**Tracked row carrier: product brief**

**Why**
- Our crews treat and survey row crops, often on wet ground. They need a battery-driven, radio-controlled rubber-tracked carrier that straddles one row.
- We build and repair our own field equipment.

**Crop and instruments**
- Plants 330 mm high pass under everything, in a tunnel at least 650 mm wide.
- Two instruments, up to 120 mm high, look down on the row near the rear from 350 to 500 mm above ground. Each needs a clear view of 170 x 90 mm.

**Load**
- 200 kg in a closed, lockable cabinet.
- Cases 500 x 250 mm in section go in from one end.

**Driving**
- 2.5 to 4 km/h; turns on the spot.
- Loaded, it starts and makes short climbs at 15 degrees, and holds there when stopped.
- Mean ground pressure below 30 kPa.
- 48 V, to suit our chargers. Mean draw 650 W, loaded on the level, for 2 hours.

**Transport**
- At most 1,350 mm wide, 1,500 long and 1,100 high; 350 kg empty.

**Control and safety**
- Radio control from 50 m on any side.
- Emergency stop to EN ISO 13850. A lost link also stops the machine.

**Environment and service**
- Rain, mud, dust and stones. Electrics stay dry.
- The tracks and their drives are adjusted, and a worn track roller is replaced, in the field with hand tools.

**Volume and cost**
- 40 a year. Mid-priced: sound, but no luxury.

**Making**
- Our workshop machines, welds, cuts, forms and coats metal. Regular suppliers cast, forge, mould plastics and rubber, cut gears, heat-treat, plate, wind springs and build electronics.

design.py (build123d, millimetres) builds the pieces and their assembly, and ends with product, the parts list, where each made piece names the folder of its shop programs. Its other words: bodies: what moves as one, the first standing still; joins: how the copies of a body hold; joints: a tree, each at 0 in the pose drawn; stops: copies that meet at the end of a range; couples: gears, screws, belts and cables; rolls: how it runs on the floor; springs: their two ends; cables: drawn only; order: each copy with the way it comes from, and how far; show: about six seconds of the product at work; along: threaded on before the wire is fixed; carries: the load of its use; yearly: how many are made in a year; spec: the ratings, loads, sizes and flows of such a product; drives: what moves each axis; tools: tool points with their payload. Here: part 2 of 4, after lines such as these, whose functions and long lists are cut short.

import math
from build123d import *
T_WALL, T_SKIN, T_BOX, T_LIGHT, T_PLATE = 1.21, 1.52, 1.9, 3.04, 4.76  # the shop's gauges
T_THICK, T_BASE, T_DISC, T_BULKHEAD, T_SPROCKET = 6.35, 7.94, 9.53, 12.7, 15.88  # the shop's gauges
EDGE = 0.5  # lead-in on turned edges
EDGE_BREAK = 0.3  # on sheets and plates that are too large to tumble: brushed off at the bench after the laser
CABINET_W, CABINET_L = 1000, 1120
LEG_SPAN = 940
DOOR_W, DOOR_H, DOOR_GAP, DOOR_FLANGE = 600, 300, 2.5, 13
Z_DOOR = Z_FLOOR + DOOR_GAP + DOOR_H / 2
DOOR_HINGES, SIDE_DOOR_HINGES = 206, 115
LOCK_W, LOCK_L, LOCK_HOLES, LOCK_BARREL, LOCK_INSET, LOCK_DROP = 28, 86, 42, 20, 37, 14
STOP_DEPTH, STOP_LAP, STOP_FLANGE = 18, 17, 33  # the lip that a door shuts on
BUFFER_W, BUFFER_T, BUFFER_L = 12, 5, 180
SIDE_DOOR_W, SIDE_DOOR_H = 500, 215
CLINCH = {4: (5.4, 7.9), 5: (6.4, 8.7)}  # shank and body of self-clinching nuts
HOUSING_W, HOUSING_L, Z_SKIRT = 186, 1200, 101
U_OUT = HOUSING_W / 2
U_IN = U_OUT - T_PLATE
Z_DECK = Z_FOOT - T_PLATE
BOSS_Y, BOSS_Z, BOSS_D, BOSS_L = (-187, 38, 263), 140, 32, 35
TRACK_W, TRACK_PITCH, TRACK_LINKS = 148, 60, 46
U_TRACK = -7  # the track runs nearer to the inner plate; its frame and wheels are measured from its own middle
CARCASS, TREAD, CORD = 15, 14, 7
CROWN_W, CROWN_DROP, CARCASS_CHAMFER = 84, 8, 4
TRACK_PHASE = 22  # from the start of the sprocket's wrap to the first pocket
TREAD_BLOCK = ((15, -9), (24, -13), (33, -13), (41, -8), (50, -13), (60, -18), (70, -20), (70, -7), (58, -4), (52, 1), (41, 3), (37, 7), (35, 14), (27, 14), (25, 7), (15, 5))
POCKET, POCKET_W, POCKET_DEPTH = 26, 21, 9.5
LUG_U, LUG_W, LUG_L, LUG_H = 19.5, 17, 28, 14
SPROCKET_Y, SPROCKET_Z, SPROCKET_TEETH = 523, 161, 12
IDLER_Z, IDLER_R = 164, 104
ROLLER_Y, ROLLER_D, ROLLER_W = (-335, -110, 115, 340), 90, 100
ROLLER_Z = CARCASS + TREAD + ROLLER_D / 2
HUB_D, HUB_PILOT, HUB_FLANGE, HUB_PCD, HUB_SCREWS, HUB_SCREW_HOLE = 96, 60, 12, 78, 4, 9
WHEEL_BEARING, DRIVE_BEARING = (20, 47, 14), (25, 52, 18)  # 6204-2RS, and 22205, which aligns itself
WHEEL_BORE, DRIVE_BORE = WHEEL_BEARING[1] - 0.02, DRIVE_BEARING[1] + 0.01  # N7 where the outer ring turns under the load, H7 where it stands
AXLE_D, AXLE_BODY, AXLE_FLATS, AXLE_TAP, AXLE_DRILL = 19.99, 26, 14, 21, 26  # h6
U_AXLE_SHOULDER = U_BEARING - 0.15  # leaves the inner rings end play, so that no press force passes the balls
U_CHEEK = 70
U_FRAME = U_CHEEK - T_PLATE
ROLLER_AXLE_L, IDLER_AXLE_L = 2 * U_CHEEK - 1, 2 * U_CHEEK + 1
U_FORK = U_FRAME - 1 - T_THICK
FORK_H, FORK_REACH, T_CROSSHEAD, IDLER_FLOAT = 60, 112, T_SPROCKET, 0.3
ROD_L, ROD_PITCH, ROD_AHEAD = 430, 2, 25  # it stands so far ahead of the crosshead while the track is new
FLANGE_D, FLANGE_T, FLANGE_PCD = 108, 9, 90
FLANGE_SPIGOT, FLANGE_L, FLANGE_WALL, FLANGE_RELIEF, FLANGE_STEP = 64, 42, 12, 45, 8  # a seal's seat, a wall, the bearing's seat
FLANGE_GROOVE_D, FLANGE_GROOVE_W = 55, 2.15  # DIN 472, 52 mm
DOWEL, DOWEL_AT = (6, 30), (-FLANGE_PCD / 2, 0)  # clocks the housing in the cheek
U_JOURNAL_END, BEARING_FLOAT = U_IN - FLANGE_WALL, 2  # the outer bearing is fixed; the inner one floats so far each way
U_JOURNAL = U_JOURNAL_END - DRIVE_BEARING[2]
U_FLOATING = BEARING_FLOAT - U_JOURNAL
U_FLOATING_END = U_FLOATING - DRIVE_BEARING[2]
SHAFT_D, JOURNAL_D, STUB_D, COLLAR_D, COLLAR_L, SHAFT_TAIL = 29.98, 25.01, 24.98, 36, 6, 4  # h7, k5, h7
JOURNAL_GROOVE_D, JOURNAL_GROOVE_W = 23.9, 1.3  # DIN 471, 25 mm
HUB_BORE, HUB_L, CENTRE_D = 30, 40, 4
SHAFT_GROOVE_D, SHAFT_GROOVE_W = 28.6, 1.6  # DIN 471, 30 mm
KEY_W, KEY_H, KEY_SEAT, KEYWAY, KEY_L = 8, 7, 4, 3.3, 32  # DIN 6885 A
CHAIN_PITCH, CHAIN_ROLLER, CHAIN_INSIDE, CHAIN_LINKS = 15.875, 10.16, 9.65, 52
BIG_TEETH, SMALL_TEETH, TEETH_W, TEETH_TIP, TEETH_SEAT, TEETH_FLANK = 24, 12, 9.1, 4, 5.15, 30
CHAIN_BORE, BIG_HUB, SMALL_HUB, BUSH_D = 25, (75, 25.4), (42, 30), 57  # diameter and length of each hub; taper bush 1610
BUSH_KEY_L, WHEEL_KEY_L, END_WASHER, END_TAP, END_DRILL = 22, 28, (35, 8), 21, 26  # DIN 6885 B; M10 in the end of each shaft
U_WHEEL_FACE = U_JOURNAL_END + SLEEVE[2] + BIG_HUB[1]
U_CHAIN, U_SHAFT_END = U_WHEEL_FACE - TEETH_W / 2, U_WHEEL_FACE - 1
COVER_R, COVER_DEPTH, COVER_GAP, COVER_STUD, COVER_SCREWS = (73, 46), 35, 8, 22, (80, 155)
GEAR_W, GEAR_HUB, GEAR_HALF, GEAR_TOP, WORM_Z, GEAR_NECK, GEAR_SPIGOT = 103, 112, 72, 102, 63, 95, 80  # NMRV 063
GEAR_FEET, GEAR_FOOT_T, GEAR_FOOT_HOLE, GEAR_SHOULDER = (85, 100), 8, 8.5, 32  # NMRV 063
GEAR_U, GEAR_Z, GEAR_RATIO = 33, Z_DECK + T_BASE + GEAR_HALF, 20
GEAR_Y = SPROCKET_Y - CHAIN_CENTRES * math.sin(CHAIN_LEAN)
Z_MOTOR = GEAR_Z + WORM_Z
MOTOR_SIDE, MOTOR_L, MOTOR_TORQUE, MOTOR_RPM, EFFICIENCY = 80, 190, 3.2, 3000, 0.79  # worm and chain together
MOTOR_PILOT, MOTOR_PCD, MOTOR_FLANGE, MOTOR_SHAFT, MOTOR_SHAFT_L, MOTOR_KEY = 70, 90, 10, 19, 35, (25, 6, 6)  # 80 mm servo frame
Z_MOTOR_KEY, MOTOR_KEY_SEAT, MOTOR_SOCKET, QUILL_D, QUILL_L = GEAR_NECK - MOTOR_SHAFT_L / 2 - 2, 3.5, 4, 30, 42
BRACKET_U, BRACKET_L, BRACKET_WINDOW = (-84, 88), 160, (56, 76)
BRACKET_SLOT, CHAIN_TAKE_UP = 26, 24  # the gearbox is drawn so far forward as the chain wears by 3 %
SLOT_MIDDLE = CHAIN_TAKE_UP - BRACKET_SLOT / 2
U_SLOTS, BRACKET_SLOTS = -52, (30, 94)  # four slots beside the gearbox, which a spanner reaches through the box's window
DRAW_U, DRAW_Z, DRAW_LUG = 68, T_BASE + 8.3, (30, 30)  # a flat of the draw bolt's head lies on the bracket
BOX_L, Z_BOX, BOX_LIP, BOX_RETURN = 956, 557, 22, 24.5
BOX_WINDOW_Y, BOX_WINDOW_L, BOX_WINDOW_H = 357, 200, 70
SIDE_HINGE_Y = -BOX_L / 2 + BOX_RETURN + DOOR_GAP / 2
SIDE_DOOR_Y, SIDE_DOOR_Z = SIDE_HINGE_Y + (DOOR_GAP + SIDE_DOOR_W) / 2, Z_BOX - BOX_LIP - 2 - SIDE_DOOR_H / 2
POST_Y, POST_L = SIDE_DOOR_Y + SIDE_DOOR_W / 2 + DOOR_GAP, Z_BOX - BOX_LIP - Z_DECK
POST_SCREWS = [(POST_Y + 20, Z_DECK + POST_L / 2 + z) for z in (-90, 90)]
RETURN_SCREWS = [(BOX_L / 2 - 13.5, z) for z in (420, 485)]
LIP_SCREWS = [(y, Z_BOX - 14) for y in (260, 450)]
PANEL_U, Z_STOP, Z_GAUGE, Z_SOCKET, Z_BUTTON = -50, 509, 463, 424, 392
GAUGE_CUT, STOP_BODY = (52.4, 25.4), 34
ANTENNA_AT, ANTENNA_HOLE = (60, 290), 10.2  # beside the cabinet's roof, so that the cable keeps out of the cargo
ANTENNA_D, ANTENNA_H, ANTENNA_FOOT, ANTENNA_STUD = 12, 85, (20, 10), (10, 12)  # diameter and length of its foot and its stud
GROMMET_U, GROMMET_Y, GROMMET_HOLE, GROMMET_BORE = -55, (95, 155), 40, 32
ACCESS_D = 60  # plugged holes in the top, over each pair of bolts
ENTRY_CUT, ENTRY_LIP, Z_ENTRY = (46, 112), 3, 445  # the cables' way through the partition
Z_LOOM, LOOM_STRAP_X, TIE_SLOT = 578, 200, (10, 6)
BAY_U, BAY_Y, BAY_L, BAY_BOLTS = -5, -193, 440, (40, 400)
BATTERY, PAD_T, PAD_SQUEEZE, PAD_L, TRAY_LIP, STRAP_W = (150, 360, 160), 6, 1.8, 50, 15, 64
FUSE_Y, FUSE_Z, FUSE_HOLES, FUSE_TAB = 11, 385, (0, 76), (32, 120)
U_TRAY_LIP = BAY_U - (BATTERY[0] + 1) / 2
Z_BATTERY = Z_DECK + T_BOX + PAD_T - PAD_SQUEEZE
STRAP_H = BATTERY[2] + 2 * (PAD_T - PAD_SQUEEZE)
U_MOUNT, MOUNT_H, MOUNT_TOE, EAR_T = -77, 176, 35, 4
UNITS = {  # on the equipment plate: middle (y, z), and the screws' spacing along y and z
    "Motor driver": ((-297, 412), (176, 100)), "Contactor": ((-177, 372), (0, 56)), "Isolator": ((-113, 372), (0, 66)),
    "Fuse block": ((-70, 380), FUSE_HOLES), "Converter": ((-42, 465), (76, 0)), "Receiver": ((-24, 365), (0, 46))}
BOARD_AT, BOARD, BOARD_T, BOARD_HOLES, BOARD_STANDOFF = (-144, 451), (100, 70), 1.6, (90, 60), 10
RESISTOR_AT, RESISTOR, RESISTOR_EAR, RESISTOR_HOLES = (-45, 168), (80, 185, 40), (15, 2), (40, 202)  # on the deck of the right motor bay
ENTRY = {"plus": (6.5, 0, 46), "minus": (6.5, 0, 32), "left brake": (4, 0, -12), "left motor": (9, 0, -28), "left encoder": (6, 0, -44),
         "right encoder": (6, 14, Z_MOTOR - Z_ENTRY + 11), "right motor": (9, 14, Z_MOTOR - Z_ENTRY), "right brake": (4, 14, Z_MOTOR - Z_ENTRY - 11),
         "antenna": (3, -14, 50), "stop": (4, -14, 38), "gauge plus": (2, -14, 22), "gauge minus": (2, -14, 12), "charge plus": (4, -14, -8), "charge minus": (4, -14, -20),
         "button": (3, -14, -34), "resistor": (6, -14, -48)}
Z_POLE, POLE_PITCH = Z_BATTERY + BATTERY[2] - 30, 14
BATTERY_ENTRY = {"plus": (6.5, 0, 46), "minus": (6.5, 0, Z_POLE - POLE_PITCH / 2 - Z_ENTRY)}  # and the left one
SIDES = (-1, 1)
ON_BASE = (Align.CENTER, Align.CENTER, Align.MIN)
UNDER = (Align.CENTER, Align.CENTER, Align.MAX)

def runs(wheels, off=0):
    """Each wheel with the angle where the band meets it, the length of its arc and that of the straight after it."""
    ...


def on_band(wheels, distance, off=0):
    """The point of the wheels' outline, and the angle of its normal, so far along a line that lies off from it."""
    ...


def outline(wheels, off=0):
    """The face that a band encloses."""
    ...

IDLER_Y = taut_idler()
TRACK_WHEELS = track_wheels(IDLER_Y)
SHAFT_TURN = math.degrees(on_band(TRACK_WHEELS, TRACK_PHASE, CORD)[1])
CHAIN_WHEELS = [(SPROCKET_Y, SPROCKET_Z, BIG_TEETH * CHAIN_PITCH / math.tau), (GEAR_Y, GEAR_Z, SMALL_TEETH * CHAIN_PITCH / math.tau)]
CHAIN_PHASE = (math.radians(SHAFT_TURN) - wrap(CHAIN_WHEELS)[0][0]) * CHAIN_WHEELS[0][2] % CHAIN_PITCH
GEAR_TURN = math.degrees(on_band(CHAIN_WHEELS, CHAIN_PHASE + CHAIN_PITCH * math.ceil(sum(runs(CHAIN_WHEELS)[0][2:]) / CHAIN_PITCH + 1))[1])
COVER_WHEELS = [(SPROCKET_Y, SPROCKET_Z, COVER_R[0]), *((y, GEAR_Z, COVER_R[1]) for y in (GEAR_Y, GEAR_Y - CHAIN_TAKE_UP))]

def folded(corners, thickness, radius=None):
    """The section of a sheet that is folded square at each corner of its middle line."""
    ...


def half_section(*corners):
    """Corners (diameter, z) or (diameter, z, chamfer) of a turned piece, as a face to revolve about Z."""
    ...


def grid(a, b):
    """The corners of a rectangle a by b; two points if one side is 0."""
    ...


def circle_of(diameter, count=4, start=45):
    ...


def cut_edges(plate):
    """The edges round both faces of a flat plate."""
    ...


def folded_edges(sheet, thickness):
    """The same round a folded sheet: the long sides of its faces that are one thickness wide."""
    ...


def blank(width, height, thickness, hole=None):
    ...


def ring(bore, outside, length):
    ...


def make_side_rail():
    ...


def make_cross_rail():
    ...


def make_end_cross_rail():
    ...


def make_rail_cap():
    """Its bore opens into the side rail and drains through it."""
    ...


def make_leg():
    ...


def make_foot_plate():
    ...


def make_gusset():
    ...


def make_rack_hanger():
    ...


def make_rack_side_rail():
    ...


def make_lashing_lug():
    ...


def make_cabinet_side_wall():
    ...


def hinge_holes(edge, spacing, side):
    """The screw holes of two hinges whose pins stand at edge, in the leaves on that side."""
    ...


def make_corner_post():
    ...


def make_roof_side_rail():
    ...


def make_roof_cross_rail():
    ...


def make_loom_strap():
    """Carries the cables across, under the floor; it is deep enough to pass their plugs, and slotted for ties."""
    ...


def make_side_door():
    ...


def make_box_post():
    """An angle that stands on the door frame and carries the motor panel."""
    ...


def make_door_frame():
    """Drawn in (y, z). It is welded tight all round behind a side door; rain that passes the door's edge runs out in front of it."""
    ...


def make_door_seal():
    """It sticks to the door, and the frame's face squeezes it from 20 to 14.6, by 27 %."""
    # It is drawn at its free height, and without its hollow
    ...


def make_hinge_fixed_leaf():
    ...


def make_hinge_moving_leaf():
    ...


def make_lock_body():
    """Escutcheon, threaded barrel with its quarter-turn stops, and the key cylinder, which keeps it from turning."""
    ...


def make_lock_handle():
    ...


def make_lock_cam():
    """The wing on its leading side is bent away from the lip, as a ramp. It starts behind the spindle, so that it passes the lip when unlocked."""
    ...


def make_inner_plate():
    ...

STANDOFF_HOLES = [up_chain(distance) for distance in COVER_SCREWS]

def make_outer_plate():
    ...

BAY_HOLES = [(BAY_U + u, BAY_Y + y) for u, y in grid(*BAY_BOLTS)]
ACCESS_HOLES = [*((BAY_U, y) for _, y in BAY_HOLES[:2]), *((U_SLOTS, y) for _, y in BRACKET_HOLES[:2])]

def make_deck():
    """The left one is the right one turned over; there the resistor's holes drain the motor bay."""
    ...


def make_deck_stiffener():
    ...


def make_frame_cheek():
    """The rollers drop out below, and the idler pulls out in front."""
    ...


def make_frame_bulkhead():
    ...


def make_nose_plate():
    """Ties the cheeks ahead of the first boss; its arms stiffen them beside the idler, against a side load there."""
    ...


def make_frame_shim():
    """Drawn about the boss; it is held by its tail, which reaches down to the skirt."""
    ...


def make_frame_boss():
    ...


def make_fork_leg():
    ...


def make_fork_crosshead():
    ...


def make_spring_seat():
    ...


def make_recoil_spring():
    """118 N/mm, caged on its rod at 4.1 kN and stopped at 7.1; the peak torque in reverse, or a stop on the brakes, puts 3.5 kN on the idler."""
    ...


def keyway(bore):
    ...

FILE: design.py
def make_sprocket_hub():
    half, seat = HUB_L / 2, T_SPROCKET / 2
    with BuildPart() as hub:
        revolve(half_section((HUB_BORE, -half, EDGE), (HUB_PILOT, -half, 1), (HUB_PILOT, seat), (HUB_D, seat, EDGE), (HUB_D, half, EDGE), (HUB_BORE, half, EDGE)), Axis.Z)
        extrude(keyway(HUB_BORE), HUB_L, both=True, mode=Mode.SUBTRACT)
        with Locations(circle_of(HUB_PCD)):
            Hole(4)  # M8
    return hub.part


def tapped_end(size, drill, end, tap, depth):
    """The corners of a tapped hole in the end of a shaft, from the axis outward."""
    return [(0, end - depth - 0.3 * drill), (drill, end - depth), (drill, end - tap), (size, end - tap), (size, end)]


def axle(length, shoulder):
    """Tapped M8 at both ends. Its flats, which keep it from turning, begin so far from its middle."""
    half = length / 2
    end = [*tapped_end(8, 6.8, half, AXLE_TAP, AXLE_DRILL), (AXLE_D, half, 1), (AXLE_D, U_AXLE_SHOULDER), (AXLE_BODY, U_AXLE_SHOULDER, EDGE)]
    with BuildPart() as part:
        revolve(half_section(*((d, -z, *rest) for d, z, *rest in end), *end[::-1]), Axis.Z)
        with Locations([(0, y, z) for y, z in grid(AXLE_FLATS + AXLE_D, 2 * shoulder + AXLE_D)]):
            Box(AXLE_D, AXLE_D, AXLE_D, mode=Mode.SUBTRACT)
    return part.part


def make_roller_axle():
    return axle(ROLLER_AXLE_L, U_FRAME)


def make_idler_axle():
    return axle(IDLER_AXLE_L, U_FORK - IDLER_FLOAT)


def end_keyseat(key_length, end):
    """The outline of a keyseat that runs out at a shaft's end, in the plane of its floor."""
    with BuildSketch(Plane.YZ.offset(CHAIN_BORE / 2 - KEY_SEAT)) as seat, Locations((0, end - key_length / 2)):
        SlotCenterToCenter(key_length + 1, KEY_W, rotation=90)
    return seat.sketch


def make_drive_shaft():
    """z is u. The hub lies between the collar and a circlip; the end screw draws chain wheel, sleeve and fixed bearing against the outer shoulder."""
    clip, hub, collar = U_TRACK - HUB_L / 2, U_TRACK + HUB_L / 2, U_TRACK + HUB_L / 2 + COLLAR_L
    tail, groove = U_FLOATING_END - SHAFT_TAIL, U_FLOATING_END - JOURNAL_GROOVE_W
    with BuildPart() as shaft:
        revolve(half_section(
            (0, tail + CENTRE_D / 2), (CENTRE_D, tail), (JOURNAL_D, tail, EDGE), (JOURNAL_D, groove), (JOURNAL_GROOVE_D, groove), (JOURNAL_GROOVE_D, U_FLOATING_END),
            (JOURNAL_D, U_FLOATING_END), (JOURNAL_D, U_FLOATING), (SHAFT_D, U_FLOATING, EDGE),
            (SHAFT_D, clip - SHAFT_GROOVE_W), (SHAFT_GROOVE_D, clip - SHAFT_GROOVE_W), (SHAFT_GROOVE_D, clip), (SHAFT_D, clip),
            (SHAFT_D, hub), (COLLAR_D, hub, EDGE), (COLLAR_D, collar, EDGE), (SHAFT_D, collar), (SHAFT_D, U_JOURNAL, EDGE),
            (JOURNAL_D, U_JOURNAL), (JOURNAL_D, U_JOURNAL_END - 1), (STUB_D, U_JOURNAL_END - 1), (STUB_D, U_SHAFT_END, 1),
            *tapped_end(10, 8.5, U_SHAFT_END, END_TAP, END_DRILL)[::-1]), Axis.Z)
        with BuildSketch(Plane.YZ.offset(HUB_BORE / 2 - KEY_SEAT)), Locations((0, U_TRACK)):
            SlotOverall(KEY_L, KEY_W, rotation=90)
        extrude(amount=KEY_H, mode=Mode.SUBTRACT)
        extrude(end_keyseat(BUSH_KEY_L, U_SHAFT_END), KEY_H, mode=Mode.SUBTRACT)
    return shaft.part


def make_bearing_housing():
    """z = 0 bears on the side plate; the spigot is piloted in the cheek. Only the outer one has a circlip, and a seal at z = 0."""
    clip = FLANGE_WALL + DRIVE_BEARING[2]
    with BuildPart() as housing:
        revolve(half_section(
            (DRIVE_BORE, 0, EDGE), (FLANGE_D, 0, 1), (FLANGE_D, FLANGE_T, 1), (FLANGE_SPIGOT, FLANGE_T), (FLANGE_SPIGOT, FLANGE_L, 1), (DRIVE_BORE, FLANGE_L, 1),
            (DRIVE_BORE, clip + FLANGE_GROOVE_W), (FLANGE_GROOVE_D, clip + FLANGE_GROOVE_W), (FLANGE_GROOVE_D, clip), (DRIVE_BORE, clip),
            (DRIVE_BORE, FLANGE_WALL), (FLANGE_RELIEF, FLANGE_WALL), (FLANGE_RELIEF, FLANGE_STEP), (DRIVE_BORE, FLANGE_STEP)), Axis.Z)
        with Locations(circle_of(FLANGE_PCD)):
            Hole(4)  # M8
        with Locations(DOWEL_AT):
            Hole(DOWEL[0] / 2)
    return housing.part


def make_rubber_track():
    """Drawn in (y, z). At each pitch: two tread blocks, the bar over the core, two guide lugs and a sprocket pocket."""
    with BuildPart() as link:  # x along the track, y across it, z outward from the inner face
        with BuildSketch(Plane.XY.offset(CARCASS + TREAD)):
            Polygon(*((-along, across) for across, along in TREAD_BLOCK), align=None)
            mirror(about=Plane.XZ)
        extrude(amount=TREAD + 6, dir=(0, 0, -1), taper=-8)
        with BuildSketch(Plane.YZ):
            top = CARCASS + TREAD
            Polygon((0, 0), (TRACK_W / 2, 0), (TRACK_W / 2, top - CROWN_DROP), (CROWN_W / 2, top), (0, top), align=None)
            mirror(about=Plane.YZ)
        extrude(amount=TRACK_PITCH, both=True, mode=Mode.INTERSECT)
        with Locations((0, 0, CARCASS)):
            Box(POCKET - 2, POCKET, 10)
        with BuildSketch(Plane.XY.offset(3)), Locations(grid(0, 2 * LUG_U)):
            Rectangle(LUG_L, LUG_W)
        extrude(amount=-LUG_H - 3, taper=12)
    with BuildPart() as pocket:
        with Locations((0, 0, POCKET_DEPTH)):
            Box(POCKET, POCKET_W, POCKET_DEPTH + 4, align=UNDER)
        with Locations((0, 0, CARCASS)):
            Box(POCKET + 2, POCKET, 5)
            for turn in (-45, 45):  # the cross slit lets mud out
                Box(POCKET, 2, CARCASS, rotation=(0, 0, turn))

    def stations(first):
        spots = [on_band(TRACK_WHEELS, first + k * TRACK_PITCH, CORD) for k in range(TRACK_LINKS)]
        return [Plane(point, x_dir=(-math.sin(a), math.cos(a), 0), z_dir=(math.cos(a), math.sin(a), 0)).location for point, a in spots]

    with BuildPart() as track:
        extrude(outline(TRACK_WHEELS, CARCASS), TRACK_W / 2, both=True)
        chamfer(track.faces().filter_by(Axis.Z).edges(), CARCASS_CHAMFER)
        extrude(outline(TRACK_WHEELS), TRACK_W, both=True, mode=Mode.SUBTRACT)
        with Locations(stations(TRACK_PHASE)):
            add(pocket.part, mode=Mode.SUBTRACT)
        with Locations(stations(TRACK_PHASE + TRACK_PITCH / 2)):
            add(link.part)
        Box(2 * HOUSING_L, 20, 2 * TRACK_W, align=(Align.CENTER, Align.MAX, Align.CENTER), mode=Mode.SUBTRACT)  # the tread lies flat on the ground
    return track.part


# ================================================================ chain drive
def pitch_radius(teeth):
    return CHAIN_PITCH / 2 / math.sin(math.pi / teeth)


def chain_wheel(teeth, hub):
    """z = 0 is the outer face. The keyway points at a gap."""
    # The teeth have straight flanks
    radius, flank = pitch_radius(teeth), math.radians(TEETH_FLANK)
    tips, (hub_d, hub_l) = 2 * (radius + TEETH_TIP), hub
    with BuildPart() as wheel:
        revolve(half_section((CHAIN_BORE, -hub_l, EDGE), (hub_d, -hub_l, 1), (hub_d, -TEETH_W), (tips, -TEETH_W, 1), (tips, 0, 1), (CHAIN_BORE, 0, EDGE)), Axis.Z)
        with BuildSketch(), PolarLocations(radius, teeth):
            Circle(TEETH_SEAT)
            touch = Vector(-math.sin(flank), math.cos(flank)) * TEETH_SEAT
            mouth = touch + Vector(math.cos(flank), math.sin(flank)) * 8
            Polygon((touch.X, -touch.Y), (mouth.X, -mouth.Y), (mouth.X, mouth.Y), (touch.X, touch.Y), align=None)
        extrude(amount=-TEETH_W, mode=Mode.SUBTRACT)
        extrude(keyway(CHAIN_BORE), -hub_l, mode=Mode.SUBTRACT)
    return wheel.part


def make_large_chain_wheel():
    # Its taper bush, which clamps the shaft, is drawn as one with it
    with BuildPart() as wheel:
        add(chain_wheel(BIG_TEETH, BIG_HUB))
        with BuildSketch():
            Circle(BUSH_D / 2 + 0.5)
            Circle(BUSH_D / 2, mode=Mode.SUBTRACT)
            with Locations(grid(0, BUSH_D)):
                Circle(4.75)  # the bush's two screws
        extrude(amount=-1, mode=Mode.SUBTRACT)
    return wheel.part


def make_small_chain_wheel():
    return chain_wheel(SMALL_TEETH, SMALL_HUB)


def make_end_washer():
    with BuildPart() as washer:
        Cylinder(END_WASHER[0] / 2, END_WASHER[1], align=ON_BASE)
        with Locations((0, 0, END_WASHER[1])):
            CounterSinkHole(5.25, SUNK[10][0] / 2, counter_sink_angle=90)
    return washer.part


def make_roller_chain():
    """Drawn in (y, z)."""
    spots = [on_band(CHAIN_WHEELS, CHAIN_PHASE + k * CHAIN_PITCH) for k in range(CHAIN_LINKS)]
    pins = [point + Vector(math.cos(a), math.sin(a)) * 0.3 for point, a in spots]
    links = [Location((a + b) / 2, math.degrees(math.atan2((b - a).Y, (b - a).X))) for a, b in zip(pins, pins[1:] + pins[:1])]
    with BuildPart() as chain:
        with BuildSketch(), Locations(pins):
            Circle(CHAIN_ROLLER / 2)
        extrude(amount=CHAIN_INSIDE / 2, both=True)
        for first, height in ((0, 14.5), (1, 13)):  # inner and outer plates
            with BuildSketch(*(Plane.XY.offset(side * (CHAIN_INSIDE / 2 + 0.85 + 1.7 * first)) for side in SIDES)), Locations(links[first::2]):
                SlotCenterToCenter(CHAIN_PITCH, height)
            extrude(amount=0.85, both=True)
    return chain.part


# The cover's pieces are drawn in (y, z); its upper end is long enough for the gearbox's travel.
def make_chain_cover_face():
    with BuildPart() as face:
        extrude(outline(COVER_WHEELS), T_SKIN / 2, both=True)
        chamfer(cut_edges(face), EDGE_BREAK)
        with Locations(STANDOFF_HOLES):
            Hole(4.5)
    return face.part


def make_chain_cover_back():
    with BuildPart() as back:
        with BuildSketch():
            add(outline(COVER_WHEELS))
            with Locations(STANDOFF_HOLES):
                Circle(4.5, mode=Mode.SUBTRACT)
            with Locations((SPROCKET_Y, SPROCKET_Z)):
                Circle(BIG_HUB[0] / 2 + 3, mode=Mode.SUBTRACT)
            with Locations((GEAR_Y - SLOT_MIDDLE, GEAR_Z)):
                SlotCenterToCenter(BRACKET_SLOT, SMALL_HUB[0] + 6, mode=Mode.SUBTRACT)
        extrude(amount=T_SKIN / 2, both=True)
    return back.part


def make_chain_cover_rim():
    """A rolled strip; its ends meet in the middle of the front straight."""
    seam, normal = on_band(COVER_WHEELS, -runs(COVER_WHEELS)[-1][3] / 2)
    with BuildPart() as rim:
        with BuildSketch():
            add(outline(COVER_WHEELS))
            add(outline(COVER_WHEELS, -T_SKIN), mode=Mode.SUBTRACT)
            with Locations(seam):
                Rectangle(10, 0.5, rotation=math.degrees(normal), mode=Mode.SUBTRACT)
        extrude(amount=COVER_DEPTH / 2, both=True)
    return rim.part


GEAR_BOLTS = [(GEAR_U + u, y) for u, y in grid(*GEAR_FEET)]


def make_motor_bracket():
    """x is u, y = 0 lies under the gearbox's shaft, z = 0 on the deck. It slides forward in its slots to tension the chain."""
    with BuildPart() as bracket:
        with BuildSketch():
            with Locations((sum(BRACKET_U) / 2, 0)):
                RectangleRounded(BRACKET_U[1] - BRACKET_U[0], BRACKET_L, 4)
            with Locations((GEAR_U, 0)):
                RectangleRounded(*BRACKET_WINDOW, 10, mode=Mode.SUBTRACT)
            with Locations((U_SLOTS, 0)), Locations(grid(*BRACKET_SLOTS)):
                SlotCenterToCenter(BRACKET_SLOT, 11, rotation=90, mode=Mode.SUBTRACT)
        extrude(amount=T_BASE)
        with Locations([Location((u, y, 0), (180, 0, 0)) for u, y in GEAR_BOLTS]):
            CounterSinkHole(4.5, SUNK[8][0] / 2 + 0.05, counter_sink_angle=90)
    return bracket.part


def make_draw_lug():
    """One stands on the deck and one at the bracket's front edge; the draw bolt drops into their notches."""
    with BuildPart() as lug:
        with BuildSketch():
            Rectangle(*DRAW_LUG, align=(Align.CENTER, Align.MIN))
            with Locations((0, DRAW_Z + DRAW_LUG[1] / 2)):
                SlotCenterToCenter(DRAW_LUG[1], 10.4, rotation=90, mode=Mode.SUBTRACT)
        extrude(amount=T_BASE)
    return lug.part


# The gearmotor's parts have their origin on the output shaft, or on the worm's axis over it.
def make_gearbox_case():
    worm = Plane((0, 0, WORM_Z), z_dir=(0, -1, 0))
    with BuildPart() as case:
        with BuildSketch(Plane.YZ), Locations((0, (GEAR_TOP - GEAR_HALF) / 2)):
            RectangleRounded(2 * GEAR_HALF, GEAR_HALF + GEAR_TOP, 8)
        extrude(amount=GEAR_W / 2, both=True)
        with Locations([(x, 0, GEAR_TOP) for x in range(-36, 37, 12)]):
            Box(6, 2 * GEAR_HALF, 12, mode=Mode.SUBTRACT)  # cooling ribs
        with Locations([(x, y, GEAR_FOOT_T - GEAR_HALF) for x, y in grid(*GEAR_FEET)]):
            Box(22, 26, 26, align=ON_BASE, mode=Mode.SUBTRACT)  # pockets over the feet
            Hole(GEAR_FOOT_HOLE / 2, GEAR_FOOT_T)
        with Locations(worm):
            Cylinder(30, GEAR_NECK, align=ON_BASE)
        with BuildSketch(worm.offset(GEAR_NECK)):
            RectangleRounded(MOTOR_SIDE, MOTOR_SIDE, 8)
        extrude(amount=-MOTOR_FLANGE)
        with Locations(Plane.YZ):
            Cylinder(GEAR_SPIGOT / 2, GEAR_W + 6)
            Cylinder(22.5, GEAR_HUB)
            Cylinder(CHAIN_BORE / 2 + 0.03, 2 * GEAR_W, mode=Mode.SUBTRACT)
            Cylinder(WORM_Z - 8, 26.2, mode=Mode.SUBTRACT)
        with Locations(worm.offset(-50)):
            Cylinder(MOTOR_SHAFT / 2 + 0.03, 2 * GEAR_NECK, align=ON_BASE, mode=Mode.SUBTRACT)
        with Locations(worm.offset(GEAR_NECK)):
            CounterBoreHole(QUILL_D / 2 + 0.03, MOTOR_PILOT / 2 + 0.02, 3.5, QUILL_L + 0.1)
            with Locations(circle_of(MOTOR_PCD)):
                Hole(2.5, MOTOR_FLANGE)  # M5
    return case.part


def make_gearbox_output():
    """Worm wheel and shouldered shaft; z points outward."""
    hub, shoulder, end = GEAR_HUB / 2, U_WHEEL_FACE - SMALL_HUB[1] - GEAR_U, U_SHAFT_END - GEAR_U
    with BuildPart() as output:
        revolve(half_section((0, -hub), (STUB_D, -hub), (STUB_D, hub + 0.2), (GEAR_SHOULDER, hub + 0.2), (GEAR_SHOULDER, shoulder), (STUB_D, shoulder), (STUB_D, end, 1),
                             *tapped_end(10, 8.5, end, END_TAP, END_DRILL)[::-1]), Axis.Z)
        Cylinder(WORM_Z - 10, 26)
        extrude(end_keyseat(WHEEL_KEY_L, end), KEY_H, mode=Mode.SUBTRACT)
    return output.part


def make_gearbox_worm():
    """Its quill takes the motor's shaft and key."""
    with BuildPart() as worm:
        mouth, quill = GEAR_NECK - 3.5, GEAR_NECK - QUILL_L
        revolve(half_section((0, -48), (MOTOR_SHAFT, -48), (MOTOR_SHAFT, quill), (QUILL_D, quill), (QUILL_D, mouth), (MOTOR_SHAFT + 0.02, mouth, EDGE), (MOTOR_SHAFT + 0.02, quill + 5), (0, quill + 5)), Axis.Z)
        with Locations((0, 0, quill + 5)):
            Box(MOTOR_SHAFT / 2 + 2.8, MOTOR_KEY[1], QUILL_L, align=(Align.MIN, Align.CENTER, Align.MIN), mode=Mode.SUBTRACT)
    return worm.part


def make_motor():
    """Stator, brake and encoder; z points to the tail, x to the sockets."""
    with BuildPart() as motor:
        with BuildSketch(Plane.XY.offset(GEAR_NECK)):
            RectangleRounded(MOTOR_SIDE, MOTOR_SIDE, 8)
            with Locations(circle_of(MOTOR_PCD)):
                Circle(3, mode=Mode.SUBTRACT)
        extrude(amount=MOTOR_FLANGE)
        with BuildSketch(Plane.XY.offset(GEAR_NECK + MOTOR_FLANGE)) as body:
            Rectangle(MOTOR_SIDE, MOTOR_SIDE)
            chamfer(body.vertices(), 24)
        extrude(amount=MOTOR_L - 35)
        with Locations((0, 0, GEAR_NECK)):
            Cylinder(36, MOTOR_L, align=ON_BASE)
            Cylinder(MOTOR_PILOT / 2, 3, align=UNDER)
        with Locations((MOTOR_SIDE / 2, 0, GEAR_Y - GROMMET_Y[1])):
            Box(2 * MOTOR_SOCKET, 36, 38)
        with Locations((0, 0, GEAR_NECK + MOTOR_L - 15)):
            Cylinder(MOTOR_SHAFT / 2 + 0.03, MOTOR_L, align=UNDER, mode=Mode.SUBTRACT)
        with Locations((0, 0, GEAR_NECK + 65)):
            Cylinder(21.5, 90.2, mode=Mode.SUBTRACT)
    return motor.part


def make_motor_rotor():
    with BuildPart() as rotor:
        with Locations((0, 0, GEAR_NECK - MOTOR_SHAFT_L)):
            Cylinder(MOTOR_SHAFT / 2, MOTOR_SHAFT_L + MOTOR_L - 18, align=ON_BASE)
        with Locations((0, 0, GEAR_NECK + 65)):
            Cylinder(21, 90)
        with Locations((MOTOR_SHAFT / 2 - MOTOR_KEY_SEAT, 0, Z_MOTOR_KEY)):
            add(make_key(*MOTOR_KEY), mode=Mode.SUBTRACT)
    return rotor.part


# ================================================================ side boxes; x = 0 is the housing's middle, side says which way is outward
def box_wall(side, brushed):
    u, y, tip = side * (U_OUT - T_BOX / 2), (BOX_L - T_BOX) / 2, BOX_L / 2 - BOX_RETURN
    with BuildPart() as wall:
        extrude(Plane.XY.offset(Z_DECK) * folded([(u, -tip), (u, -y), (-u, -y), (-u, y), (u, y), (u, tip)], T_BOX), Z_BOX - T_BOX - Z_DECK, dir=(0, 0, 1))
        with Locations((side * U_OUT, 0, Z_BOX)):
            Box(5 * T_BOX, 2 * BOX_L, 2 * BOX_LIP, mode=Mode.SUBTRACT)  # room for the top's lip
        with BuildSketch(Plane.YZ.offset(-u)), Locations((BOX_WINDOW_Y, Z_DECK)):
            RectangleRounded(BOX_WINDOW_L, 2 * BOX_WINDOW_H, 2)
        extrude(amount=T_BOX, both=True, mode=Mode.SUBTRACT)
        if brushed:
            chamfer(folded_edges(wall, T_BOX), EDGE_BREAK)
        with BuildSketch(Plane.YZ.offset(u)):
            with Locations([(y, SIDE_DOOR_Z + z) for y, z in hinge_holes(SIDE_HINGE_Y, SIDE_DOOR_HINGES, -1)] + RETURN_SCREWS):
                Circle(CLINCH[5][0] / 2)
        extrude(amount=T_BOX, both=True, mode=Mode.SUBTRACT)
        if side > 0:
            with BuildSketch(Plane.XZ.offset(-y)):
                with Locations((PANEL_U, Z_STOP)):
                    Circle(11.15)  # IEC 60947-5-1, 22.3 mm
                with Locations((PANEL_U, Z_GAUGE)):
                    Rectangle(*GAUGE_CUT)
                with Locations((PANEL_U, Z_SOCKET), (PANEL_U, Z_BUTTON)):
                    Circle(8.1)
            extrude(amount=T_BOX, both=True, mode=Mode.SUBTRACT)
    return wall.part


def make_left_box_wall(brushed=True):
    return box_wall(-1, brushed)


def make_right_box_wall(brushed=True):
    return box_wall(1, brushed)


def box_top(side, brushed):
    u, z = side * (U_OUT - T_BOX / 2), Z_BOX - T_BOX / 2
    with BuildPart() as top:
        extrude(Plane.XZ * folded([(-side * U_OUT, z), (u, z), (u, Z_BOX - BOX_LIP)], T_BOX), BOX_L / 2, both=True)
        if brushed:
            chamfer(folded_edges(top, T_BOX), EDGE_BREAK)
        with Locations([(side * GROMMET_U, y, Z_BOX) for y in GROMMET_Y]):
            Hole(GROMMET_HOLE / 2, 2 * T_BOX)
        with Locations([(side * u, y, Z_BOX) for u, y in ACCESS_HOLES]):
            Hole(ACCESS_D / 2, 2 * T_BOX)
        with Locations(Plane.YZ.offset(u)), Locations(LIP_SCREWS):
            Cylinder(CLINCH[5][0] / 2, 2 * T_BOX, mode=Mode.SUBTRACT)
        if side > 0:
            with Locations((*ANTENNA_AT, Z_BOX)):
                Hole(ANTENNA_HOLE / 2, 2 * T_BOX)  # for the antenna's cable
    return top.part


def make_left_box_top(brushed=True):
    return box_top(-1, brushed)


def make_right_box_top(brushed=True):
    return box_top(1, brushed)


def make_box_partition():
    """Drawn in (u, z). It is welded tight, and shuts the battery or the electrics off from the motor bay, which is open."""
    inner = T_BOX - U_OUT
    with BuildPart() as partition:
        with BuildSketch():
            with Locations((inner, Z_DECK)):
                Rectangle(U_OUT - STOP_DEPTH - inner, Z_BOX - T_BOX - Z_DECK, align=Align.MIN)
            with Locations((GROMMET_U, Z_ENTRY)):
                RectangleRounded(*ENTRY_CUT, 4, mode=Mode.SUBTRACT)
        extrude(amount=T_BOX / 2, both=True)
    return partition.part


def cable_entry(holes):
    """It is split, so that it closes round leads that have their plugs on."""
    with BuildPart() as entry:
        with BuildSketch():
            RectangleRounded(*ENTRY_CUT, 4)
        extrude(amount=T_BOX / 2, both=True)
        with BuildSketch(*(Plane.XY.offset(side * (T_BOX + ENTRY_LIP) / 2) for side in SIDES)):
            RectangleRounded(*(size + 2 * ENTRY_LIP for size in ENTRY_CUT), 4 + ENTRY_LIP)
        extrude(amount=ENTRY_LIP / 2, both=True)
        for d, u, z in holes.values():
            with Locations((u, z)):
                Hole(d / 2)
    return entry.part


def make_battery_cable_entry():
    return cable_entry(BATTERY_ENTRY)


def make_loom_entry():
    return cable_entry(ENTRY)


PANEL_SCREWS = POST_SCREWS + RETURN_SCREWS + LIP_SCREWS


def make_motor_panel():
    """Its slot is open below, so that it lifts out from behind the chain cover and bares the draw bolt that tensions the chain."""
    front, low, clear = POST_Y + 4, Z_DECK + 1, GEAR_SHOULDER / 2 + 2
    with BuildPart() as panel:
        with BuildSketch():
            with Locations((front, low)):
                RectangleRounded(BOX_L / 2 - front, Z_BOX - 1 - low, 2, align=Align.MIN)
            with Locations(PANEL_SCREWS):
                Circle(3, mode=Mode.SUBTRACT)
            with Locations((GEAR_Y - SLOT_MIDDLE, Z_DECK)):
                RectangleRounded(BRACKET_SLOT + 2 * clear, 2 * (GEAR_Z + clear - Z_DECK), clear, mode=Mode.SUBTRACT)
        extrude(amount=T_SKIN / 2, both=True)
        chamfer(cut_edges(panel), EDGE_BREAK)
    return panel.part


def make_grommet():
    with BuildPart() as grommet:
        lip = GROMMET_HOLE + 6
        revolve(half_section((GROMMET_BORE, -T_BOX - 2.5), (lip, -T_BOX - 2.5, 1), (lip, -T_BOX), (GROMMET_HOLE, -T_BOX), (GROMMET_HOLE, 0), (lip, 0), (lip, 2.5, 1), (GROMMET_BORE, 2.5)), Axis.Z)
    return grommet.part


def make_antenna_grommet():
    with BuildPart() as grommet:
        bore, lip = ENTRY["antenna"][0], ANTENNA_HOLE + 5
        revolve(half_section((bore, -T_BOX - 2), (lip, -T_BOX - 2), (lip, -T_BOX), (ANTENNA_HOLE, -T_BOX), (ANTENNA_HOLE, 0), (lip, 0), (lip, 2), (bore, 2)), Axis.Z)
    return grommet.part


def make_blanking_plug():
    with BuildPart() as plug:
        lip = ACCESS_D + 6
        revolve(half_section((0, 0), (ACCESS_D - 6, 0), (ACCESS_D - 6, -T_BOX - 2.5), (lip, -T_BOX - 2.5, 1), (lip, -T_BOX), (ACCESS_D, -T_BOX), (ACCESS_D, 0), (lip, 0), (lip, 2, 1), (0, 2)), Axis.Z)
    return plug.part


# ================================================================ battery and electrics
def make_battery_tray():
    """For the left box: a tab on the lip at the tunnel's side carries the main fuse."""
    half, tab = BAY_U - U_TRAY_LIP + T_BOX / 2, FUSE_Y - BAY_Y
    with BuildPart() as tray:
        section = folded([(-half, TRAY_LIP), (-half, T_BOX / 2), (half, T_BOX / 2), (half, TRAY_LIP)], T_BOX)
        extrude(Plane.XZ * section, BAY_L / 2, both=True)
        with Locations(grid(*BAY_BOLTS)):
            Hole(3.5)
        with BuildSketch(Plane.YZ.offset(half)):
            with Locations((tab, TRAY_LIP)):
                Rectangle(FUSE_TAB[0], FUSE_TAB[1] - TRAY_LIP, align=(Align.CENTER, Align.MIN))
            fillet(vertices().group_by(Axis.Y)[-1], 4)
            with Locations((tab, FUSE_Z - Z_DECK)), Locations(grid(*FUSE_HOLES)):
                Circle(CLINCH[4][0] / 2, mode=Mode.SUBTRACT)
        extrude(amount=T_BOX / 2, both=True)
    return tray.part


def make_battery_strap():
    half, low, high = (BATTERY[1] + 1 + T_BOX) / 2, T_BOX / 2, STRAP_H + T_BOX / 2
    with BuildPart() as strap:
        corners = [(5 - BAY_L / 2, low), (-half, low), (-half, high), (half, high), (half, low), (BAY_L / 2 - 5, low)]
        extrude(Plane.YZ * folded(corners, T_BOX), STRAP_W / 2, both=True)
        with Locations(grid(*BAY_BOLTS)):
            Hole(3.75)
    return strap.part


def make_battery_pad():
    return blank(STRAP_W, PAD_L, PAD_T)


def make_battery():
    """For the left box: its socket lies on the tunnel's side."""
    with BuildPart() as battery:
        Box(*BATTERY, align=ON_BASE)
        fillet(battery.edges().filter_by(Axis.Z), 6)
        with Locations((BAY_U - GROMMET_U, BATTERY[1] / 2, Z_POLE - Z_BATTERY)):
            Box(16, 40, 36)
    return battery.part


def unit_screws(name):
    (y, z), spacing = UNITS[name]
    return [(y + a, z + b) for a, b in grid(*spacing)]


UNIT_SCREWS = [spot for name in UNITS for spot in unit_screws(name)]
BOARD_SCREWS = [(BOARD_AT[0] + a, BOARD_AT[1] + b) for a, b in grid(*BOARD_HOLES)]


def make_equipment_plate():
    """x is u, z = 0 lies on the deck. It is the driver's heat sink."""
    web = U_MOUNT - T_LIGHT / 2
    with BuildPart() as plate:
        extrude(Plane.XZ * folded([(MOUNT_TOE, T_LIGHT / 2), (web, T_LIGHT / 2), (web, MOUNT_H)], T_LIGHT, 4), BAY_L / 2, both=True)
        with Locations((BAY_U, 0)), Locations(grid(*BAY_BOLTS)):
            Hole(3.5)
        for spots, hole in ((UNIT_SCREWS, CLINCH[4][0]), (BOARD_SCREWS, 4.2)):
            with Locations(Plane.YZ.offset(web)), Locations([(y - BAY_Y, z - Z_DECK) for y, z in spots]):
                Cylinder(hole / 2, 2 * T_LIGHT, mode=Mode.SUBTRACT)
        with BuildSketch(Plane.YZ.offset(web)), Locations((BAY_L / 2 - 10, MOUNT_H / 2)), GridLocations(0, 40, 1, 4):
            SlotOverall(*TIE_SLOT)  # the looms are tied here
        extrude(amount=T_LIGHT, both=True, mode=Mode.SUBTRACT)
    return plate.part


def flanged_unit(holes, flange, body, studs=(), sockets=(), can=False):
    """A bought unit on a flange with M4 clearance holes: M6 studs and keyed sockets (x, y, width) stand on its front."""
    with BuildPart() as unit:
        with BuildSketch():
            RectangleRounded(*flange, 3)
            with Locations(grid(*holes)):
                Circle(2.25, mode=Mode.SUBTRACT)
        extrude(amount=EAR_T)
        with BuildSketch():
            Circle(body[0] / 2) if can else RectangleRounded(*body[:2], 3)
        extrude(amount=body[2])
        for x, y in studs:
            with Locations((x, y, body[2])):
                Cylinder(3, 12, align=ON_BASE)
        for x, y, width in sockets:
            with Locations((x, y, body[2])):
                Box(width, 12, 8, align=ON_BASE)
                with Locations((0, 6)):
                    Box(3, 3, 8, align=ON_BASE)
    return unit.part


DRIVER_STUDS = {"plus": (65, -15), "minus": (65, -45)}
DRIVER_SOCKETS = {"left motor": (-55, 45, 24), "right motor": (-55, -5, 24), "left encoder": (-15, 30, 16), "right encoder": (-15, -25, 16), "radio": (45, 45, 12),
                  "brake relay": (55, 15, 12), "resistor": (20, -48, 16)}
DRIVER_BODY, CONTACTOR_BODY, ISOLATOR_BODY, FUSE_BODY, CONVERTER_BODY, RECEIVER_BODY = (162, 128, 50), (40, 40, 50), (44, 50, 50), (28, 60, 30), (60, 38, 22), (44, 30, 14)


def make_motor_driver():
    return flanged_unit(UNITS["Motor driver"][1], (190, 130), DRIVER_BODY, DRIVER_STUDS.values(), DRIVER_SOCKETS.values())


def make_brake_resistor():
    width, length, height = RESISTOR
    with BuildPart() as resistor:
        with BuildSketch():
            Rectangle(width, length + 2 * RESISTOR_EAR[0])
            with Locations(grid(*RESISTOR_HOLES)):
                Circle(3.3, mode=Mode.SUBTRACT)
        extrude(amount=RESISTOR_EAR[1])
        Box(width, length, height, align=ON_BASE)
        with Locations((0, 0, height)), GridLocations(10, 0, 7, 1):
            Box(4, length, 4, mode=Mode.SUBTRACT)  # cooling ribs
    return resistor.part


def make_contactor():
    return flanged_unit(UNITS["Contactor"][1], (42, 68), CONTACTOR_BODY, [(-10, -5), (10, -5)], [(0, 10, 8)], can=True)


def make_isolator():
    with BuildPart() as isolator:
        add(flanged_unit(UNITS["Isolator"][1], (46, 78), ISOLATOR_BODY, [(-12, -15), (12, -15)]))
        with Locations((0, 12, ISOLATOR_BODY[2])):
            Box(36, 10, 18, align=ON_BASE)
    return isolator.part


def make_fuse_holder():
    return flanged_unit(FUSE_HOLES, (30, 88), FUSE_BODY, grid(0, 36))


def make_fuse_block():
    return flanged_unit(FUSE_HOLES, (30, 88), FUSE_BODY, grid(16, 36))

def make_converter():
    return flanged_unit(UNITS["Converter"][1], (88, 40), CONVERTER_BODY, sockets=[(x, 0, 12) for x in (-20, 0, 20)])


def make_receiver():
    return flanged_unit(UNITS["Receiver"][1], (46, 58), RECEIVER_BODY, sockets=[(x, 0, 8) for x in (-14, 0, 14)])


def make_safety_board():
    with BuildPart() as board:
        with BuildSketch():
            Rectangle(*BOARD)
            with Locations(grid(*BOARD_HOLES)):
                Circle(1.6, mode=Mode.SUBTRACT)
        extrude(amount=BOARD_T)
    return board.part


# Panel devices: z = 0 is the panel's outer face.
def make_stop_button():
    with BuildPart() as button:
        revolve(half_section((0, -STOP_BODY), (20, -STOP_BODY), (20, -16), (22, -16), (22, 0), (30, 0), (30, 8), (20, 8), (20, 16), (55, 16), (55, 32), (0, 32)), Axis.Z)
        fillet(button.edges().group_by(Axis.Z)[-1], 9)
    return button.part


def make_charge_gauge():
    with BuildPart() as gauge:
        Box(56, 29, 2.5, align=ON_BASE)
        Box(GAUGE_CUT[0] - 0.4, GAUGE_CUT[1] - 0.4, 20, align=UNDER)
        for side in SIDES:  # snap barbs
            with BuildSketch(Plane.XZ):
                edge = GAUGE_CUT[0] / 2
                Polygon((side * (edge - 1), -T_BOX), (side * (edge + 0.5), -T_BOX), (side * (edge - 1), -12), align=None)
            extrude(amount=4, both=True)
        with Locations((0, 2, 2.5)):
            Box(41, 12, 1.5, align=UNDER, mode=Mode.SUBTRACT)
        with Locations((1, -8.5, 2.5), (15, -8.5, 2.5)):
            Cylinder(2, 1, align=ON_BASE)
    return gauge.part


def make_gauge_display():
    return blank(41, 12, 1.5)


def make_charge_socket():
    # Its flap is drawn shut, as one with it
    with BuildPart() as socket:
        with BuildSketch() as flange:
            Polygon((-27, 0), (0, -15), (27, 0), (0, 15), align=None)
            fillet(flange.vertices(), 6)
        extrude(amount=3)
        revolve(half_section((0, -20), (16, -20), (16, 0), (22, 0), (22, 7, 1.5), (0, 7)), Axis.Z)
    return socket.part


def make_power_button():
    with BuildPart() as button:
        revolve(half_section((0, -26), (16, -26), (16, 0), (18, 0), (18, 2, 0.8), (13, 2), (13, 1), (12, 1), (12, 2.5), (0, 2.5)), Axis.Z)
    return button.part


def make_antenna():
    """Its dipole stands in the open above the cabinet's roof; the cable screws onto the end of its stud."""
    (foot_d, foot_h), (stud_d, stud_l) = ANTENNA_FOOT, ANTENNA_STUD
    with BuildPart() as antenna:
        revolve(half_section((0, -stud_l), (stud_d, -stud_l, EDGE), (stud_d, 0), (foot_d, 0), (foot_d, foot_h, 3), (ANTENNA_D, foot_h), (ANTENNA_D, ANTENNA_H), (0, ANTENNA_H)), Axis.Z)
        fillet(antenna.edges().group_by(Axis.Z)[-1], 4)
    return antenna.part


# ================================================================ standard parts
HEX = {6: (10, 4), 8: (13, 5.3), 10: (16, 6.4), 16: (24, 10), 20: (30, 12.5)}  # across flats, head height
SOCKET = {3: (5.5, 2.5), 4: (7, 3), 5: (8.5, 4), 8: (13, 6)}  # head, key
SUNK = {5: (11.2, 3), 8: (17.92, 5), 10: (22.4, 6)}  # head, key


def hexagon(flats):
    with BuildSketch() as shape:
        RegularPolygon(flats / 2, 6, major_radius=False)
    return shape.sketch


def make_hex_bolt(d, length):
    flats, head = HEX[d]
    with BuildPart() as bolt:
        extrude(hexagon(flats), head)
        revolve(half_section((0, 0), (1.2 * flats, 0), (1.2 * flats, head - 0.07 * flats), (0.96 * flats, head), (0, head)), Axis.Z, mode=Mode.INTERSECT)
        Cylinder(d / 2, length, align=UNDER)
    return bolt.part


def socketed(section, top, key, depth):
    with BuildPart() as screw:
        revolve(section, Axis.Z)
        extrude(Plane.XY.offset(top) * hexagon(key), -depth, mode=Mode.SUBTRACT)
    return screw.part


def make_cap_screw(d, length):
    head, key = SOCKET[d]
    return socketed(half_section((0, -length), (d, -length), (d, 0), (head, 0), (head, d), (0, d)), d, key, 0.55 * d)


def make_button_screw(d, length):
    head, height, key = {5: (9.5, 2.75, 3), 8: (14, 4.4, 5)}[d]
    return socketed(half_section((0, -length), (d, -length), (d, 0), (head, 0), (head, 0.5), (0.8 * head, 0.65 * height), (0.5 * head, height), (0, height)), height, key, 2)


def make_countersunk_screw(d, length):
    head, key = SUNK[d]
    return socketed(half_section((0, -length), (d, -length), (d, (d - head) / 2), (head, 0), (0, 0)), 0, key, 0.44 * d)


def make_dowel():
    with BuildPart() as dowel:
        revolve(half_section((0, 0), (DOWEL[0], 0, 0.6), (*DOWEL, 0.6), (0, DOWEL[1])), Axis.Z)
    return dowel.part


def make_nut(d, height, flats=None):
    with BuildPart() as nut:
        extrude(hexagon(flats or HEX[d][0]), height)
        Hole(d / 2)
    return nut.part


def make_clinch_nut(d):
    shank, body = CLINCH[d]
    with BuildPart() as nut:
        revolve(half_section((d, -0.9), (shank, -0.9), (shank, 0), (body, 0), (body, 2), (d, 2)), Axis.Z)
    return nut.part


def make_cover_standoff():
    with BuildPart() as standoff:
        extrude(hexagon(HEX[8][0]), COVER_DEPTH)
        Cylinder(4, COVER_STUD, align=UNDER)
        with Locations((0, 0, COVER_DEPTH)):
            Hole(4, 14)
    return standoff.part


def make_tension_rod():
    with BuildPart() as rod:
        Cylinder(8, ROD_L, align=UNDER)
    return rod.part


def make_key(length, width=KEY_W, height=KEY_H):
    with BuildPart() as key:
        with BuildSketch(Plane.YZ):
            SlotOverall(length, width, rotation=90)
        extrude(amount=height)
    return key.part


def make_square_key(length):
    """z = 0 is its outer end."""
    with BuildPart() as key:
        Box(KEY_H, KEY_W, length, align=(Align.MIN, Align.CENTER, Align.MAX))
    return key.part


def make_shaft_seal(seal):
    """Its open side, at z = 0, looks toward the bearing."""
    bore, outside, width = seal
    with BuildPart() as part:
        revolve(half_section((outside + 0.2, 0, EDGE), (outside + 0.2, width), (bore, width), (bore, 1), (bore + 4, 1), (bore + 4, width - 2), (outside - 4, width - 2), (outside - 4, 0)), Axis.Z)
    return part.part


def make_circlip(bore, outside, thickness):
    with BuildPart() as clip:
        revolve(half_section((bore, 0), (outside, 0), (outside, thickness), (bore, thickness)), Axis.Z, 335)
    return clip.part


def make_inner_ring(bearing):
    return ring(bearing[0], bearing[0] + 8.6, bearing[2])


def make_outer_ring(bearing):
    return ring(bearing[0] + 9.2, bearing[1], bearing[2])


# ================================================================ places
X, Y, Z = Vector(1, 0, 0), Vector(0, 1, 0), Vector(0, 0, 1)


def at(side, u, y, z):
    """A point of the left (-1) or right (1) track unit."""
    return Vector(side * (LEG_SPAN / 2 + u), y, z)


def facing(origin, z_dir, x_dir=None):
    return Plane(origin, x_dir=x_dir or (Y if abs(z_dir.X) > 0.5 else X), z_dir=z_dir).location


def across(side, u, y, z, way=1, turn=0):
    """On an axis across the track; the piece's z points outward (1) or inward (-1), its x is turned up from +y."""
    return facing(at(side, u, y, z), X * side * way, Vector(0, math.cos(math.radians(turn)), math.sin(math.radians(turn))))


def upright(side, u, y=0, z=0):
    """For a piece drawn in (y, z)."""
    return facing(at(side, u, y, z), X)


def on_rod(side, y, way=1):
    return facing(at(side, U_TRACK, y, IDLER_Z), Y * way)


def on_shaft(side, u, way=1):
    return across(side, u, SPROCKET_Y, SPROCKET_Z, way, SHAFT_TURN)


def on_output(side, u):
    return across(side, u, GEAR_Y, GEAR_Z, 1, GEAR_TURN)


def on_worm(side):
    return facing(at(side, GEAR_U, GEAR_Y, Z_MOTOR), -Y, -X * side)


def on_draw(side, y, way=1):
    return facing(at(side, DRAW_U, y, Z_DECK + DRAW_Z), Y * way)


def on_panel(z, inside=False):
    return facing(at(1, PANEL_U, BOX_L / 2 - T_BOX * inside, z), -Y if inside else Y, -X)


def on_mount(y, z, out=0):
    return across(1, U_MOUNT + out, y, z)


def on_tab(out=0):
    return facing(at(-1, U_TRAY_LIP + out, FUSE_Y, FUSE_Z), -X, -Y)


def on_partition(side, u=0, z=0):
    """For a piece drawn in (u, z)."""
    return facing(at(side, u, POST_Y + T_BOX / 2, z), -Y * side, X * side)


def both_ends(u, wheels, way=1):
    """Each end of each wheel's axle, u from the middle; z points away from the middle, or toward it."""
    return [across(side, middle + end * u, y, z, end * way) for side, middle, y, z in wheels for end in SIDES]


ROLLERS = [(side, U_TRACK, y, ROLLER_Z) for side in SIDES for y in ROLLER_Y]
IDLERS = [(side, U_TRACK, IDLER_Y, IDLER_Z) for side in SIDES]
WHEELS = ROLLERS + IDLERS
SHAFTS = [(side, 0, SPROCKET_Y, SPROCKET_Z) for side in SIDES]
BOSSES = [(side, 0, y, BOSS_Z) for side in SIDES for y in BOSS_Y]
LEGS = [(side, end) for side in SIDES for end in SIDES]
FLIP = Rot(180, 0, 0)


class Door:
    """Where a door stands: its outer face, its sizes, its wall's thickness, and which way is up in its own drawing."""

    def __init__(self, name, place, width, wall, hinges, lock_drop=0, up=1):
        self.name, self.place = name, place
        self.pin = -(width + DOOR_GAP) / 2
        self.leaves = [place * Pos(self.pin, y) for _, y in grid(0, hinges)]
        self.spindle = place * Pos(width / 2 - LOCK_INSET, up * LOCK_HOLES / 2 - lock_drop)
        self.lock = self.spindle * Rot(0, 0, 90 - 90 * up)
        self.jamb = place * Pos(width / 2 + DOOR_GAP, 0)
        self.buffer = place * Pos(width / 2 + 1 - BUFFER_W / 2, 0, T_SKIN - STOP_DEPTH)
        self.screws = [place * Pos(x, y) for leaf in SIDES for x, y in hinge_holes(self.pin, hinges, leaf)]
        self.nuts = [place * Pos(x, y, -sheet) * FLIP for leaf, sheet in zip(SIDES, (wall, T_SKIN)) for x, y in hinge_holes(self.pin, hinges, leaf)]


DOORS = [Door("front", facing(Vector(0, -CABINET_L / 2, Z_DOOR), -Y), DOOR_W, T_WALL, DOOR_HINGES, LOCK_DROP),
         *(Door(name, across(side, U_OUT, SIDE_DOOR_Y, SIDE_DOOR_Z), SIDE_DOOR_W, T_BOX, SIDE_DOOR_HINGES, up=side) for name, side in (("left", -1), ("right", 1)))]
SHAFT_ENDS = [place(side, U_WHEEL_FACE) for side in SIDES for place in (on_shaft, on_output)]
HOUSINGS = both_ends(U_IN, SHAFTS, -1)
DRIVE_SEATS = [across(side, u, SPROCKET_Y, SPROCKET_Z, end) for side in SIDES for u, end in zip((U_FLOATING, U_JOURNAL), SIDES)]
AXLE_ENDS = [(ROLLERS, U_CHEEK), (IDLERS, IDLER_AXLE_L / 2)]
GEAR_SEATS = [Pos(at(side, u, GEAR_Y + y, Z_DECK)) for side in SIDES for u, y in GEAR_BOLTS]
Y_CROSSHEAD = IDLER_Y + FORK_REACH
BAY_SEATS = [Pos(at(side, u, y, Z_DECK + grip)) for side, grip in zip(SIDES, (2 * T_BOX, T_LIGHT)) for u, y in BAY_HOLES]

if __name__ == "__main__":
    side_rail, cross_rail, rail_cap, leg, foot_plate, gusset = make_side_rail(), make_cross_rail(), make_rail_cap(), make_leg(), make_foot_plate(), make_gusset()
    end_cross_rail, rack_hanger, rack_side_rail, side_wall = make_end_cross_rail(), make_rack_hanger(), make_rack_side_rail(), make_cabinet_side_wall()
    corner_post, roof_side_rail, roof_cross_rail, loom_strap = make_corner_post(), make_roof_side_rail(), make_roof_cross_rail(), make_loom_strap()
    side_door, seal, fixed_leaf, moving_leaf, lashing_lug = make_side_door(), make_door_seal(), make_hinge_fixed_leaf(), make_hinge_moving_leaf(), make_lashing_lug()
    lock_body, lock_handle, lock_cam = make_lock_body(), make_lock_handle(), make_lock_cam()
    deck, inner_plate, outer_plate, stiffener = make_deck(), make_inner_plate(), make_outer_plate(), make_deck_stiffener()
    box_post, door_frame, partition, motor_panel = make_box_post(), make_door_frame(), make_box_partition(), make_motor_panel()
    grommet, plug, pad, nose_plate, shim = make_grommet(), make_blanking_plug(), make_battery_pad(), make_nose_plate(), make_frame_shim()
    cheek, bulkhead, boss, fork_leg, crosshead = make_frame_cheek(), make_frame_bulkhead(), make_frame_boss(), make_fork_leg(), make_fork_crosshead()
    rod, seat, spring, track = make_tension_rod(), make_spring_seat(), make_recoil_spring(), make_rubber_track()
